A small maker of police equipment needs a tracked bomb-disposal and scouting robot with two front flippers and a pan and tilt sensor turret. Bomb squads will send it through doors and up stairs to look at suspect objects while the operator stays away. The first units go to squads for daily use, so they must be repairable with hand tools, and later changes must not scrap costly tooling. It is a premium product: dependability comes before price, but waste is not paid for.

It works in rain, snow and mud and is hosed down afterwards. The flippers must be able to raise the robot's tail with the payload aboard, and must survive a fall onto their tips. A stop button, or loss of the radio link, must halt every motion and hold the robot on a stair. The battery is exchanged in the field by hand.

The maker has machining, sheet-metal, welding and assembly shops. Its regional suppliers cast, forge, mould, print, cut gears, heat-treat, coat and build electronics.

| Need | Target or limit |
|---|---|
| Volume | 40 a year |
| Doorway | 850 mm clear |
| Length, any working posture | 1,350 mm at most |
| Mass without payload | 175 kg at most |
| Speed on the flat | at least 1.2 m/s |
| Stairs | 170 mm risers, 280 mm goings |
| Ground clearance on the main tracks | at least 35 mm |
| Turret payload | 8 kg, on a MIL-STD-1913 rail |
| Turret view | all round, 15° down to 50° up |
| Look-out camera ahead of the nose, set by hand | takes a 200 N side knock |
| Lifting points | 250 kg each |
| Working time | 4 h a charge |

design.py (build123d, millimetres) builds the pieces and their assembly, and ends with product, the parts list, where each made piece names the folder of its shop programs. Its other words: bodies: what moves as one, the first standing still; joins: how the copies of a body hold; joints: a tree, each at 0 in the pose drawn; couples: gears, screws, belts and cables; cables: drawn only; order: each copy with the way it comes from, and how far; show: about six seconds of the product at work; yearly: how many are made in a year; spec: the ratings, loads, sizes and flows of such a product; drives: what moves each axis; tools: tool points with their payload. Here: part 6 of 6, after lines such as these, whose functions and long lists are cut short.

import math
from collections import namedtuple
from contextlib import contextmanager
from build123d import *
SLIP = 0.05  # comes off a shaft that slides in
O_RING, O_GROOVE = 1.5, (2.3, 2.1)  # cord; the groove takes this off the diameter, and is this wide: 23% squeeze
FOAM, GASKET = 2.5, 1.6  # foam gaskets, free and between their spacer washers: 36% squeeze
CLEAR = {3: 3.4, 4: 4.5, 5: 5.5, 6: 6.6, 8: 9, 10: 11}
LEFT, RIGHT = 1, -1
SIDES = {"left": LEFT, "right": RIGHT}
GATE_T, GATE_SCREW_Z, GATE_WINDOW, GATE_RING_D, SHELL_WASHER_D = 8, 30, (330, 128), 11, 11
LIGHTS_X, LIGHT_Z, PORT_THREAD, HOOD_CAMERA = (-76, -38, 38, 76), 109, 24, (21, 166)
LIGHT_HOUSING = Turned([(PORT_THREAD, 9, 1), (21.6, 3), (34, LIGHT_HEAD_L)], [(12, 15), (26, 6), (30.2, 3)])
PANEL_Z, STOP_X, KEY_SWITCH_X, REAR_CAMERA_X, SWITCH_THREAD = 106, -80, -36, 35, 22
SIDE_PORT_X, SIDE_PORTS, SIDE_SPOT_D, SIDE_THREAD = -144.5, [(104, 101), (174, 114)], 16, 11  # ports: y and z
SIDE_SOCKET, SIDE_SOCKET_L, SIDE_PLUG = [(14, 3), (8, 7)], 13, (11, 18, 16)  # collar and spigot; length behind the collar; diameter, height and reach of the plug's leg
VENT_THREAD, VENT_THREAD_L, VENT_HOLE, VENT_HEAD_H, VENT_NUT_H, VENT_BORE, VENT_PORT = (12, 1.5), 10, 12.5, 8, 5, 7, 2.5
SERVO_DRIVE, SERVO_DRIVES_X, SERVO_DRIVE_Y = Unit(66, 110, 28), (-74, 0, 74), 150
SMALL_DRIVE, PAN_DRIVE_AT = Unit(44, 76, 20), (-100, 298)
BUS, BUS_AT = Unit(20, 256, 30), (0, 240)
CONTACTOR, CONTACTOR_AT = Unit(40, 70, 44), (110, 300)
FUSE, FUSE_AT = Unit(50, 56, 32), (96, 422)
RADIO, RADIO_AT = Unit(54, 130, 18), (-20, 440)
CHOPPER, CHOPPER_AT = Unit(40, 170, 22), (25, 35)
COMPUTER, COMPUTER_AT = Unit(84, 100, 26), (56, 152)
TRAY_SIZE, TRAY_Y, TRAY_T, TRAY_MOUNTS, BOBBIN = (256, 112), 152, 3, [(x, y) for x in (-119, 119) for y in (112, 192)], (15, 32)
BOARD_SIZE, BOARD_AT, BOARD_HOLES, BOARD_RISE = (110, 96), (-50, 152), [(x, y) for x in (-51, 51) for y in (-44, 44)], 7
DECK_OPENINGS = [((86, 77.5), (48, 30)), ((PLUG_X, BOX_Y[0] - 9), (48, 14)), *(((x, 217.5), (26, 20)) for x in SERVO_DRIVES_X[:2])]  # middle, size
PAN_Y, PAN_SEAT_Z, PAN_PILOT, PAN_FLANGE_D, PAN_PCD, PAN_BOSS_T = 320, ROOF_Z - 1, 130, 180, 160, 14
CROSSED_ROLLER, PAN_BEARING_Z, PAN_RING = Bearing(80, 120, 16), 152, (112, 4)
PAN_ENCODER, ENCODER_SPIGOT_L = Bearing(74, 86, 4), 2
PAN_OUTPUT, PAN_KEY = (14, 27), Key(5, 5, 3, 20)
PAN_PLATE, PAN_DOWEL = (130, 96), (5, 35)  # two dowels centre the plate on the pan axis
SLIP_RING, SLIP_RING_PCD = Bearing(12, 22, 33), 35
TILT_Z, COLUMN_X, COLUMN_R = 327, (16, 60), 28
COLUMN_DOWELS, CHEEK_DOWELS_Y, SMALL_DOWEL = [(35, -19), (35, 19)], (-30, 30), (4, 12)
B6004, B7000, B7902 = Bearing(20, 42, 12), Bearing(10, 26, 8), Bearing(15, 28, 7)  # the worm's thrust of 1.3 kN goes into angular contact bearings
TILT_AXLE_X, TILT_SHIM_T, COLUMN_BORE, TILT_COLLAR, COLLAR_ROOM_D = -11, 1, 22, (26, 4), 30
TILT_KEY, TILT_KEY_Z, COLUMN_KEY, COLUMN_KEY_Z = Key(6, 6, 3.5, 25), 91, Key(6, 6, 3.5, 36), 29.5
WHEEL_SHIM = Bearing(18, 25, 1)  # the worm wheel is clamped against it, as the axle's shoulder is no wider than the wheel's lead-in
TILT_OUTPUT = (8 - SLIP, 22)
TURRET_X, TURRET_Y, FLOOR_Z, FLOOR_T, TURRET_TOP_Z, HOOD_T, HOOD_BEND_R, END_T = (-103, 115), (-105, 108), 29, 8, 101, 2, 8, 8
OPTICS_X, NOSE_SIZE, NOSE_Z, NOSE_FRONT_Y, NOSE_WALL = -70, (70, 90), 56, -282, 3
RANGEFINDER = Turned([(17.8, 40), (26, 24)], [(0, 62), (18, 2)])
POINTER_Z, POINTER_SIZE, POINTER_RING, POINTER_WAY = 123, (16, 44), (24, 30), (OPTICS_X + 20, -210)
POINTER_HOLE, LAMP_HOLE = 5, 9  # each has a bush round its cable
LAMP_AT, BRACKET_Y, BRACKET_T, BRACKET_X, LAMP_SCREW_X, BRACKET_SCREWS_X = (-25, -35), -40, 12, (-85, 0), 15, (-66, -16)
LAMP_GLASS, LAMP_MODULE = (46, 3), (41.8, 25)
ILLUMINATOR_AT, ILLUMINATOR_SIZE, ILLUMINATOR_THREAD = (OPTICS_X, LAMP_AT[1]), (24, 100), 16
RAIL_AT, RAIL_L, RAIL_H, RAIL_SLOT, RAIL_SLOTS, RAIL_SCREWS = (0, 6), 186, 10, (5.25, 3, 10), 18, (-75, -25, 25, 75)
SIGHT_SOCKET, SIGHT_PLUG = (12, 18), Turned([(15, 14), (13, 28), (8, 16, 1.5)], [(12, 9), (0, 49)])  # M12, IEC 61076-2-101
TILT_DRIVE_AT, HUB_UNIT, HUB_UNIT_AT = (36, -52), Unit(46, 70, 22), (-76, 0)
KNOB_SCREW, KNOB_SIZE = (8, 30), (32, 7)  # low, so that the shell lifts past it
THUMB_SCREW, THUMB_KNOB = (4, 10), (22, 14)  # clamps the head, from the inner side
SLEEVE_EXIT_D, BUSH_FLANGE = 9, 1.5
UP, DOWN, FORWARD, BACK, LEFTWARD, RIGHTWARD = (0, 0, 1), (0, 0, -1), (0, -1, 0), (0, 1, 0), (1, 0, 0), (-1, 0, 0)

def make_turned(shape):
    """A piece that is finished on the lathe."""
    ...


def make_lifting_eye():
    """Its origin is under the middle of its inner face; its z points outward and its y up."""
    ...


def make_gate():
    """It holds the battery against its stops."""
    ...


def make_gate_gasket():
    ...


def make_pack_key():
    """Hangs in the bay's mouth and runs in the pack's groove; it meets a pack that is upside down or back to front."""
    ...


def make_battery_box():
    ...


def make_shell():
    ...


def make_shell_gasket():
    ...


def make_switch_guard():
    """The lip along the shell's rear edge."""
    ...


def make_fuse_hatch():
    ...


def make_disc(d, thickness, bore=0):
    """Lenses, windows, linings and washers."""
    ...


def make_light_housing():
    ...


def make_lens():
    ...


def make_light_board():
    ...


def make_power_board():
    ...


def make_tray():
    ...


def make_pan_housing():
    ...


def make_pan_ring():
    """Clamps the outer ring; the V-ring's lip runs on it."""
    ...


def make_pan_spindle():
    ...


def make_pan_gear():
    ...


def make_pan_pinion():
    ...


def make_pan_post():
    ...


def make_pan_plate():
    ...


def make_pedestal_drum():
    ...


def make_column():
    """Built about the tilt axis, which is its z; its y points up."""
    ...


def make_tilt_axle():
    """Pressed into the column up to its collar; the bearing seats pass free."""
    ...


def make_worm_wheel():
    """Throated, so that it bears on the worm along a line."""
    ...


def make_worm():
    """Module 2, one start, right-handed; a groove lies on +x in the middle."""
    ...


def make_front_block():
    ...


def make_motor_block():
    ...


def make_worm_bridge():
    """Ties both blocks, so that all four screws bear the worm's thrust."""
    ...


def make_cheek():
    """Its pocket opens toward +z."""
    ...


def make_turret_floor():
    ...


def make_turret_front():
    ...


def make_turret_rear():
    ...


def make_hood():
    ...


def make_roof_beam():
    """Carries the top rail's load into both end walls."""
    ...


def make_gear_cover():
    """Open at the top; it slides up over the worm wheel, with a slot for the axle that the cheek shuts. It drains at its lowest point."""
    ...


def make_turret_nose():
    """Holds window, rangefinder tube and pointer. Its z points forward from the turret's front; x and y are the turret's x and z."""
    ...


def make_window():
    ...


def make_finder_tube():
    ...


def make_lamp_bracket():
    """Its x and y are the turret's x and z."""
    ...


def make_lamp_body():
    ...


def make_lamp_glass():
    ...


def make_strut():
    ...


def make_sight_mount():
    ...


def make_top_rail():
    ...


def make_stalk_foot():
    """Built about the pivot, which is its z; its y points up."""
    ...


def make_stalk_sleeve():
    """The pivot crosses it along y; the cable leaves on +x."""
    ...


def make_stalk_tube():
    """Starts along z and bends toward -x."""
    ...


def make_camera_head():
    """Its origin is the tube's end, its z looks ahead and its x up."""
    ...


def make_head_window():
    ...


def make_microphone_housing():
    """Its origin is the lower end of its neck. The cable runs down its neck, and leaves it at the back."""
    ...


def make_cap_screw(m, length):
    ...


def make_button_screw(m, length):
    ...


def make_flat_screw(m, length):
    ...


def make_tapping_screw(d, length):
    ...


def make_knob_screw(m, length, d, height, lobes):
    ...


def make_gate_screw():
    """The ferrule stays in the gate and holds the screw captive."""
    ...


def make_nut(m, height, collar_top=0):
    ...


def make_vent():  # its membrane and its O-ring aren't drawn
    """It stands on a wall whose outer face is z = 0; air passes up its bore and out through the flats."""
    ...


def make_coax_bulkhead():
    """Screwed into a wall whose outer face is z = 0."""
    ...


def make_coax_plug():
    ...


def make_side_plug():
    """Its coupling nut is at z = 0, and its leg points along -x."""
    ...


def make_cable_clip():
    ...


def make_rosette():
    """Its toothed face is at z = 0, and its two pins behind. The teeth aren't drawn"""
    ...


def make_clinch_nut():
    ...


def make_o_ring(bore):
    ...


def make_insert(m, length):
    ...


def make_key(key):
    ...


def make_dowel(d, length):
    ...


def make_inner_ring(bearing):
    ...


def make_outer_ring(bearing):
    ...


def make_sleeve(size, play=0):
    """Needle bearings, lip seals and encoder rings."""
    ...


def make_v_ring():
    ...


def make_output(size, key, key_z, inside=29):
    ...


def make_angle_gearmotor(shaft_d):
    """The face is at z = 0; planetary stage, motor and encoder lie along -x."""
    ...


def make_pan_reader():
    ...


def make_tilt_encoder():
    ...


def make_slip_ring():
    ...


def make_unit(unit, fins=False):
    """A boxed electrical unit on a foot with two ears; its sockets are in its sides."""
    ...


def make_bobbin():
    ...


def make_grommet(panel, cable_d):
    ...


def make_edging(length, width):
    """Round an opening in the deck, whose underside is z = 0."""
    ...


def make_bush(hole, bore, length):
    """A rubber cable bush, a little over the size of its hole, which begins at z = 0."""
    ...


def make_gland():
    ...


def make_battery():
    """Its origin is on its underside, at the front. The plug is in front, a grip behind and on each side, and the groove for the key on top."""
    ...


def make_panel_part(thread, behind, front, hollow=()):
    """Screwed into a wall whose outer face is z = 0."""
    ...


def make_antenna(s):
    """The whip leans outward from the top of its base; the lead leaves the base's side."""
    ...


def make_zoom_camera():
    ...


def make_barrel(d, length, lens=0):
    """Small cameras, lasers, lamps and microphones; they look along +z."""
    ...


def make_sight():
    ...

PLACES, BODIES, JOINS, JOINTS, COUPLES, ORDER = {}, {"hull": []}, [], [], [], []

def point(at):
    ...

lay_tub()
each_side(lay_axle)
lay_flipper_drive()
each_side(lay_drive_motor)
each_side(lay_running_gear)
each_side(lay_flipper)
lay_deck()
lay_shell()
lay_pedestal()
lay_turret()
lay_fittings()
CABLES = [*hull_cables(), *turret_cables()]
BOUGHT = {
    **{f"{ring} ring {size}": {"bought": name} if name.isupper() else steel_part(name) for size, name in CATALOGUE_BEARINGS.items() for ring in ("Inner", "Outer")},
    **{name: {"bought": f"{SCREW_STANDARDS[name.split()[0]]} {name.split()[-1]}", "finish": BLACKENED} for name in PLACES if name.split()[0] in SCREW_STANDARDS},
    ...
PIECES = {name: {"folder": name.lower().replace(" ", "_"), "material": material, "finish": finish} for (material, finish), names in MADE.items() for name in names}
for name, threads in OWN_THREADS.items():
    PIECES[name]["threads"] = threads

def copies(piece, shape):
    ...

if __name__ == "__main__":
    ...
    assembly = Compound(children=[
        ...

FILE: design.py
        *copies("Rear edging", make_edging(*DECK_OPENINGS[1][1])),  # Rear edging
        *copies("Motor edging", make_edging(*DECK_OPENINGS[2][1])),  # Motor edging
        *copies("Pack key", make_pack_key()),  # Pack key
        *copies("Flat screw M4x20", make_flat_screw(4, 20)),  # Flat screw M4x20
        *copies("Servo drive", make_unit(SERVO_DRIVE, True)),  # Servo drive
        *copies("Cap screw M4x8", make_cap_screw(4, 8)),  # Cap screw M4x8
        *copies("Small drive", make_unit(SMALL_DRIVE, True)),  # Small drive
        *copies("Bus bar", make_unit(BUS)),  # Bus bar
        *copies("Contactor", make_unit(CONTACTOR)),  # Contactor
        *copies("Main fuse", make_unit(FUSE)),  # Main fuse
        *copies("Radio", make_unit(RADIO, True)),  # Radio
        *copies("Brake chopper", make_unit(CHOPPER, True)),  # Brake chopper
        *copies("Rubber mount", make_bobbin()),  # Rubber mount
        *copies("Tray", make_tray()),  # Tray
        *copies("Standoff", make_disc(4.2, TRAY_T + BOARD_RISE, 3)),  # Standoff
        *copies("Clinch nut", make_clinch_nut()),  # Clinch nut
        *copies("Power board", make_power_board()),  # Power board
        *copies("Computer", make_unit(COMPUTER, True)),  # Computer
        *copies("Shell gasket", make_shell_gasket()),  # Shell gasket
        *copies("Shell washer", make_disc(SHELL_WASHER_D, GASKET, 6.4)),  # Shell washer
        *copies("Shell", make_shell()),  # Shell
        *copies("Light housing", make_light_housing()),  # Light housing
        *copies("Light bush", make_bush(LIGHT_HOUSING.inside[0][0], 3, 14)),  # Light bush
        *copies("Light board", make_light_board()),  # Light board
        *copies("Lens", make_lens()),  # Lens
        *copies("Driving camera", make_panel_part(PORT_THREAD, 26, [(34, 8)], [(22, 2)])),  # Driving camera
        *copies("Stop button", make_panel_part(SWITCH_THREAD, 40, [(29, 5), (18, 12), (40, 12, 4)])),  # Stop button
        *copies("Key switch", make_panel_part(SWITCH_THREAD, 40, [(29, 10, 2)], [(6, 6)])),  # Key switch
        *copies("Charge socket", make_panel_part(SWITCH_THREAD, 26, [(28, 6), (26, 10, 2)])),  # Charge socket
        *copies("Coax bulkhead", make_coax_bulkhead()),  # Coax bulkhead
        *copies("Coax plug", make_coax_plug()),  # Coax plug
        *copies("Side socket", make_panel_part(SIDE_THREAD, SIDE_SOCKET_L, SIDE_SOCKET)),  # Side socket
        *copies("Fuse hatch", make_fuse_hatch()),  # Fuse hatch
        *copies("Vent", make_vent()),  # Vent
        *copies("Vent nut", make_nut(VENT_THREAD[0], VENT_NUT_H)),  # Vent nut
        *copies("Switch guard", make_switch_guard()),  # Switch guard
        *copies("Button screw M5x30", make_button_screw(5, 30)),  # Button screw M5x30
        *copies("Pan housing", make_pan_housing()),  # Pan housing
        *copies("Pan O ring", make_o_ring(PAN_PILOT - 2 * O_RING)),  # Pan O ring
        *copies("Pan dowel", make_dowel(*PAN_DOWEL)),  # Pan dowel
        *copies("Inner ring RB8016", make_inner_ring(CROSSED_ROLLER)),  # Inner ring RB8016
        *copies("Outer ring RB8016", make_outer_ring(CROSSED_ROLLER)),  # Outer ring RB8016
        *copies("Pan ring", make_pan_ring()),  # Pan ring
        *copies("Pan spindle", make_pan_spindle()),  # Pan spindle
        *copies("V ring", make_v_ring()),  # V ring
        *copies("Pan gear", make_pan_gear()),  # Pan gear
        *copies("Cap screw M5x35", make_cap_screw(5, 35)),  # Cap screw M5x35
        *copies("Pan encoder ring", make_sleeve(PAN_ENCODER)),  # Pan encoder ring
        *copies("Pan post", make_pan_post()),  # Pan post
        *copies("Pan plate", make_pan_plate()),  # Pan plate
        *copies("Pan gearmotor", make_angle_gearmotor(PAN_OUTPUT[0])),  # Pan gearmotor
        *copies("Pan output", make_output(PAN_OUTPUT, PAN_KEY, PAN_OUTPUT[1] - PAN_KEY.length - 1, 19)),  # Pan output
        *copies("Cap screw M3x12", make_cap_screw(3, 12)),  # Cap screw M3x12
        *copies("Key 5x5x20", make_key(PAN_KEY)),  # Key 5x5x20
        *copies("Pan pinion", make_pan_pinion()),  # Pan pinion
        *copies("Pan reader", make_pan_reader()),  # Pan reader
        *copies("Cap screw M3x8", make_cap_screw(3, 8)),  # Cap screw M3x8
        *copies("Slip ring", make_slip_ring()),  # Slip ring
        *copies("Slip ring rotor", make_disc(SLIP_RING.bore - 2 * SLIP, 53)),  # Slip ring rotor
        *copies("Cap screw M4x35", make_cap_screw(4, 35)),  # Cap screw M4x35
        *copies("Lifting eye", make_lifting_eye()),  # Lifting eye
        *copies("Pedestal drum", make_pedestal_drum()),  # Pedestal drum
        *copies("Small dowel", make_dowel(*SMALL_DOWEL)),  # Small dowel
        *copies("Column", make_column()),  # Column
        *copies("Cap screw M6x20", make_cap_screw(6, 20)),  # Cap screw M6x20
        *copies("Cap screw M6x35", make_cap_screw(6, 35)),  # Cap screw M6x35
        *copies("Gland", make_gland()),  # Gland
        *copies("Tilt axle", make_tilt_axle()),  # Tilt axle
        *copies("Shim 20", make_disc(26, TILT_SHIM_T, 20.1)),  # Shim 20
        *copies("Cheek", make_cheek()),  # Cheek
        *copies("Inner ring 6004", make_inner_ring(B6004)),  # Inner ring 6004
        *copies("Outer ring 6004", make_outer_ring(B6004)),  # Outer ring 6004
        *copies("Tilt encoder", make_tilt_encoder()),  # Tilt encoder
        *copies("Tilt encoder rotor", make_disc(26, 10, B6004.bore + SLIP)),  # Tilt encoder rotor
        *copies("Shim 18", make_disc(WHEEL_SHIM.outside, WHEEL_SHIM.width, WHEEL_SHIM.bore + 0.1)),  # Shim 18
        *copies("Key 6x6x25", make_key(TILT_KEY)),  # Key 6x6x25
        *copies("Worm wheel", make_worm_wheel()),  # Worm wheel
        *copies("Wheel washer", make_disc(22, 2, CLEAR[6])),  # Wheel washer
        *copies("Button screw M6x12", make_button_screw(6, 12)),  # Button screw M6x12
        *copies("Turret floor", make_turret_floor()),  # Turret floor
        *copies("Motor block", make_motor_block()),  # Motor block
        *copies("Tilt gearmotor", make_angle_gearmotor(TILT_OUTPUT[0])),  # Tilt gearmotor
        *copies("Tilt output", make_output(TILT_OUTPUT, None, 0, 19)),  # Tilt output
        *copies("Cap screw M3x16", make_cap_screw(3, 16)),  # Cap screw M3x16
        *copies("Inner ring 7902", make_inner_ring(B7902)),  # Inner ring 7902
        *copies("Outer ring 7902", make_outer_ring(B7902)),  # Outer ring 7902
        *copies("Worm", make_worm()),  # Worm
        *copies("Inner ring 7000", make_inner_ring(B7000)),  # Inner ring 7000
        *copies("Outer ring 7000", make_outer_ring(B7000)),  # Outer ring 7000
        *copies("Front block", make_front_block()),  # Front block

        *copies("Worm bridge", make_worm_bridge()),  # Worm bridge
        *copies("Cap screw M5x55", make_cap_screw(5, 55)),  # Cap screw M5x55
        *copies("Floor grommet", make_grommet(FLOOR_T, 3)),  # Floor grommet
        *copies("Turret front", make_turret_front()),  # Turret front
        *copies("Zoom camera", make_zoom_camera()),  # Zoom camera
        *copies("Cap screw M4x14", make_cap_screw(4, 14)),  # Cap screw M4x14
        *copies("Turret nose", make_turret_nose()),  # Turret nose
        *copies("Pointer bush", make_bush(POINTER_HOLE, 2, NOSE_WALL)),  # Pointer bush
        *copies("Window", make_window()),  # Window
        *copies("Finder tube", make_finder_tube()),  # Finder tube
        *copies("Rangefinder", make_turned(RANGEFINDER)),  # Rangefinder
        *copies("Pointer", make_barrel(*POINTER_SIZE, 8)),  # Pointer
        *copies("Tapping screw 4.2x19", make_tapping_screw(4.2, 19)),  # Tapping screw 4.2x19
        *copies("Turret rear", make_turret_rear()),  # Turret rear
        *copies("Button screw M4x16", make_button_screw(4, 16)),  # Button screw M4x16
        *copies("Lamp bracket", make_lamp_bracket()),  # Lamp bracket
        *copies("Lamp bush", make_bush(LAMP_HOLE, 3, BRACKET_T - 2)),  # Lamp bush
        *copies("Lamp body", make_lamp_body()),  # Lamp body
        *copies("Cap screw M4x20", make_cap_screw(4, 20)),  # Cap screw M4x20
        *copies("Lamp module", make_barrel(*LAMP_MODULE, 36)),  # Lamp module
        *copies("Lamp glass", make_lamp_glass()),  # Lamp glass
        *copies("Illuminator", make_panel_part(ILLUMINATOR_THREAD, BRACKET_T + 4, [(*ILLUMINATOR_SIZE, 1)], [(19, 2)])),  # Illuminator
        *copies("Strut", make_strut()),  # Strut
        *copies("Cap screw M5x25", make_cap_screw(5, 25)),  # Cap screw M5x25
        *copies("Cap screw M5x20", make_cap_screw(5, 20)),  # Cap screw M5x20
        *copies("Button screw M5x40", make_button_screw(5, 40)),  # Button screw M5x40
        *copies("Turret hub", make_unit(HUB_UNIT)),  # Turret hub
        *copies("Gear cover", make_gear_cover()),  # Gear cover
        *copies("Hood", make_hood()),  # Hood
        *copies("Sight mount", make_sight_mount()),  # Sight mount
        *copies("Sight", make_sight()),  # Sight
        *copies("Sight plug", make_turned(SIGHT_PLUG)),  # Sight plug
        *copies("Cap screw M5x30", make_cap_screw(5, 30)),  # Cap screw M5x30
        *copies("Top rail", make_top_rail()),  # Top rail
        *copies("Roof beam", make_roof_beam()),  # Roof beam
        *copies("Button screw M5x16", make_button_screw(5, 16)),  # Button screw M5x16
        *copies("Button screw M4x8", make_button_screw(4, 8)),  # Button screw M4x8
        *copies("Hood grommet", make_grommet(HOOD_T, 4)),  # Hood grommet
        *copies("Stalk foot", make_stalk_foot()),  # Stalk foot
        *copies("Foot rosette", make_rosette()),  # Foot rosette
        *copies("Stalk rosette", make_rosette()),  # Stalk rosette
        *copies("Button screw M6x20", make_button_screw(6, 20)),  # Button screw M6x20
        *copies("Stalk sleeve", make_stalk_sleeve()),  # Stalk sleeve
        *copies("Stalk bush", make_bush(SLEEVE_EXIT_D, 5, 4)),  # Stalk bush
        *copies("Stalk tube", make_stalk_tube()),  # Stalk tube
        *copies("Camera head", make_camera_head()),  # Camera head
        *copies("Stalk camera", make_barrel(30, 66, 20)),  # Stalk camera
        *copies("Head window", make_head_window()),  # Head window
        *copies("Insert M4", make_insert(4, 6)),  # Insert M4
        *copies("Thumb screw", make_knob_screw(*THUMB_SCREW, *THUMB_KNOB, 6)),  # Thumb screw
        *copies("Star knob", make_knob_screw(*KNOB_SCREW, *KNOB_SIZE, 6)),  # Star knob
        *copies("Microphone bush", make_bush(CLEAR[6], 2.5, 4)),  # Microphone bush
        *copies("Microphone housing", make_microphone_housing()),  # Microphone housing
        *copies("Microphone", make_barrel(22, 90, 18)),  # Microphone
        *copies("Side plug", make_side_plug()),  # Side plug
        *copies("Left antenna", make_antenna(LEFT)),  # Left antenna
        *copies("Right antenna", make_antenna(RIGHT)),  # Right antenna
        *copies("Cable clip", make_cable_clip()),  # Cable clip
        *copies("Battery box", make_battery_box()),  # Battery box
        *copies("Battery", make_battery()),  # Battery
        *copies("Gate", make_gate()),  # Gate
        *copies("Gate gasket", make_gate_gasket()),  # Gate gasket
        *copies("Gate ring", make_disc(GATE_RING_D, GASKET, 6.2)),  # Gate ring
        *copies("Gate screw", make_gate_screw()),  # Gate screw
    ])

product = {
    "name": "Tracked EOD robot with flippers",
    "yearly": 40,
    "pieces": {**PIECES, **BOUGHT},
    "bodies": BODIES,
    "joins": JOINS,
    "joints": JOINTS,
    "couples": COUPLES,
    "drives": [
        # 2.39 N m x 12 x 27 / 13 x 0.9
        *({"joint": f"{hand} drive", "by": [f"Drive gearmotor-{k}", f"Drive output-{k}"], "rated": 54, "peak": 130, "speed": 720, "brake": True} for k, hand in enumerate(SIDES, 1)),
        # 1.27 N m x 200 x 2.4 x 0.8 is 488, and the gearbox bears 230 x 2.4; the clutch caps the peak
        {"joint": "flippers", "by": ["Flipper gearmotor-1", "Flipper output-1"], "rated": 480, "peak": 550, "speed": 37.5, "brake": True},
        # 0.32 N m x 100 x 3 x 0.75, held to what the gearbox bears
        {"joint": "pan", "by": ["Pan gearmotor-1", "Pan output-1"], "rated": 30, "peak": 60, "speed": 60, "brake": True},
        # 0.32 N m x 10 x 45 x 0.28; the worm holds the load
        {"joint": "tilt", "by": ["Tilt gearmotor-1", "Tilt output-1"], "rated": 40, "peak": 60, "speed": 40},
    ],
    "tools": [{"on": "Top rail-1", "at": point((RAIL_AT[0], PAN_Y + RAIL_AT[1], TILT_Z + TURRET_TOP_Z + HOOD_T + RAIL_H)), "payload_kg": 8}],
    "cables": CABLES,
    "order": ORDER,
    "show": [
        {"light": True, "seconds": 0.4},
        {"move": {"left drive": 240, "right drive": 240}, "seconds": 1.2, "steady": True},
        {"move": {"left drive": 420, "right drive": 420, "flippers": 75, "pan": -60}, "seconds": 1.4},
        {"move": {"pan": 70, "tilt": 45, "flippers": 190}, "seconds": 1.6},
        {"move": {"pan": 0, "tilt": -15, "flippers": 0}, "seconds": 1.6},
        {"move": {"tilt": 0}, "seconds": 0.4},
    ],
    "spec": {"grams": 142000, "size": [760, None, None], "volts": 48, "run_hours": 4,
             "loads": [{"joint": joint, "newton_metres": torque} for joint, torque in (("flippers", 440), ("left drive", 130), ("pan", 60), ("tilt", 60))]
             + [{"on": "Camera head-1", "newtons": 200, "way": list(LEFTWARD)}, {"on": "Lifting eye-1", "newtons": 2450, "way": list(UP)}]},
}
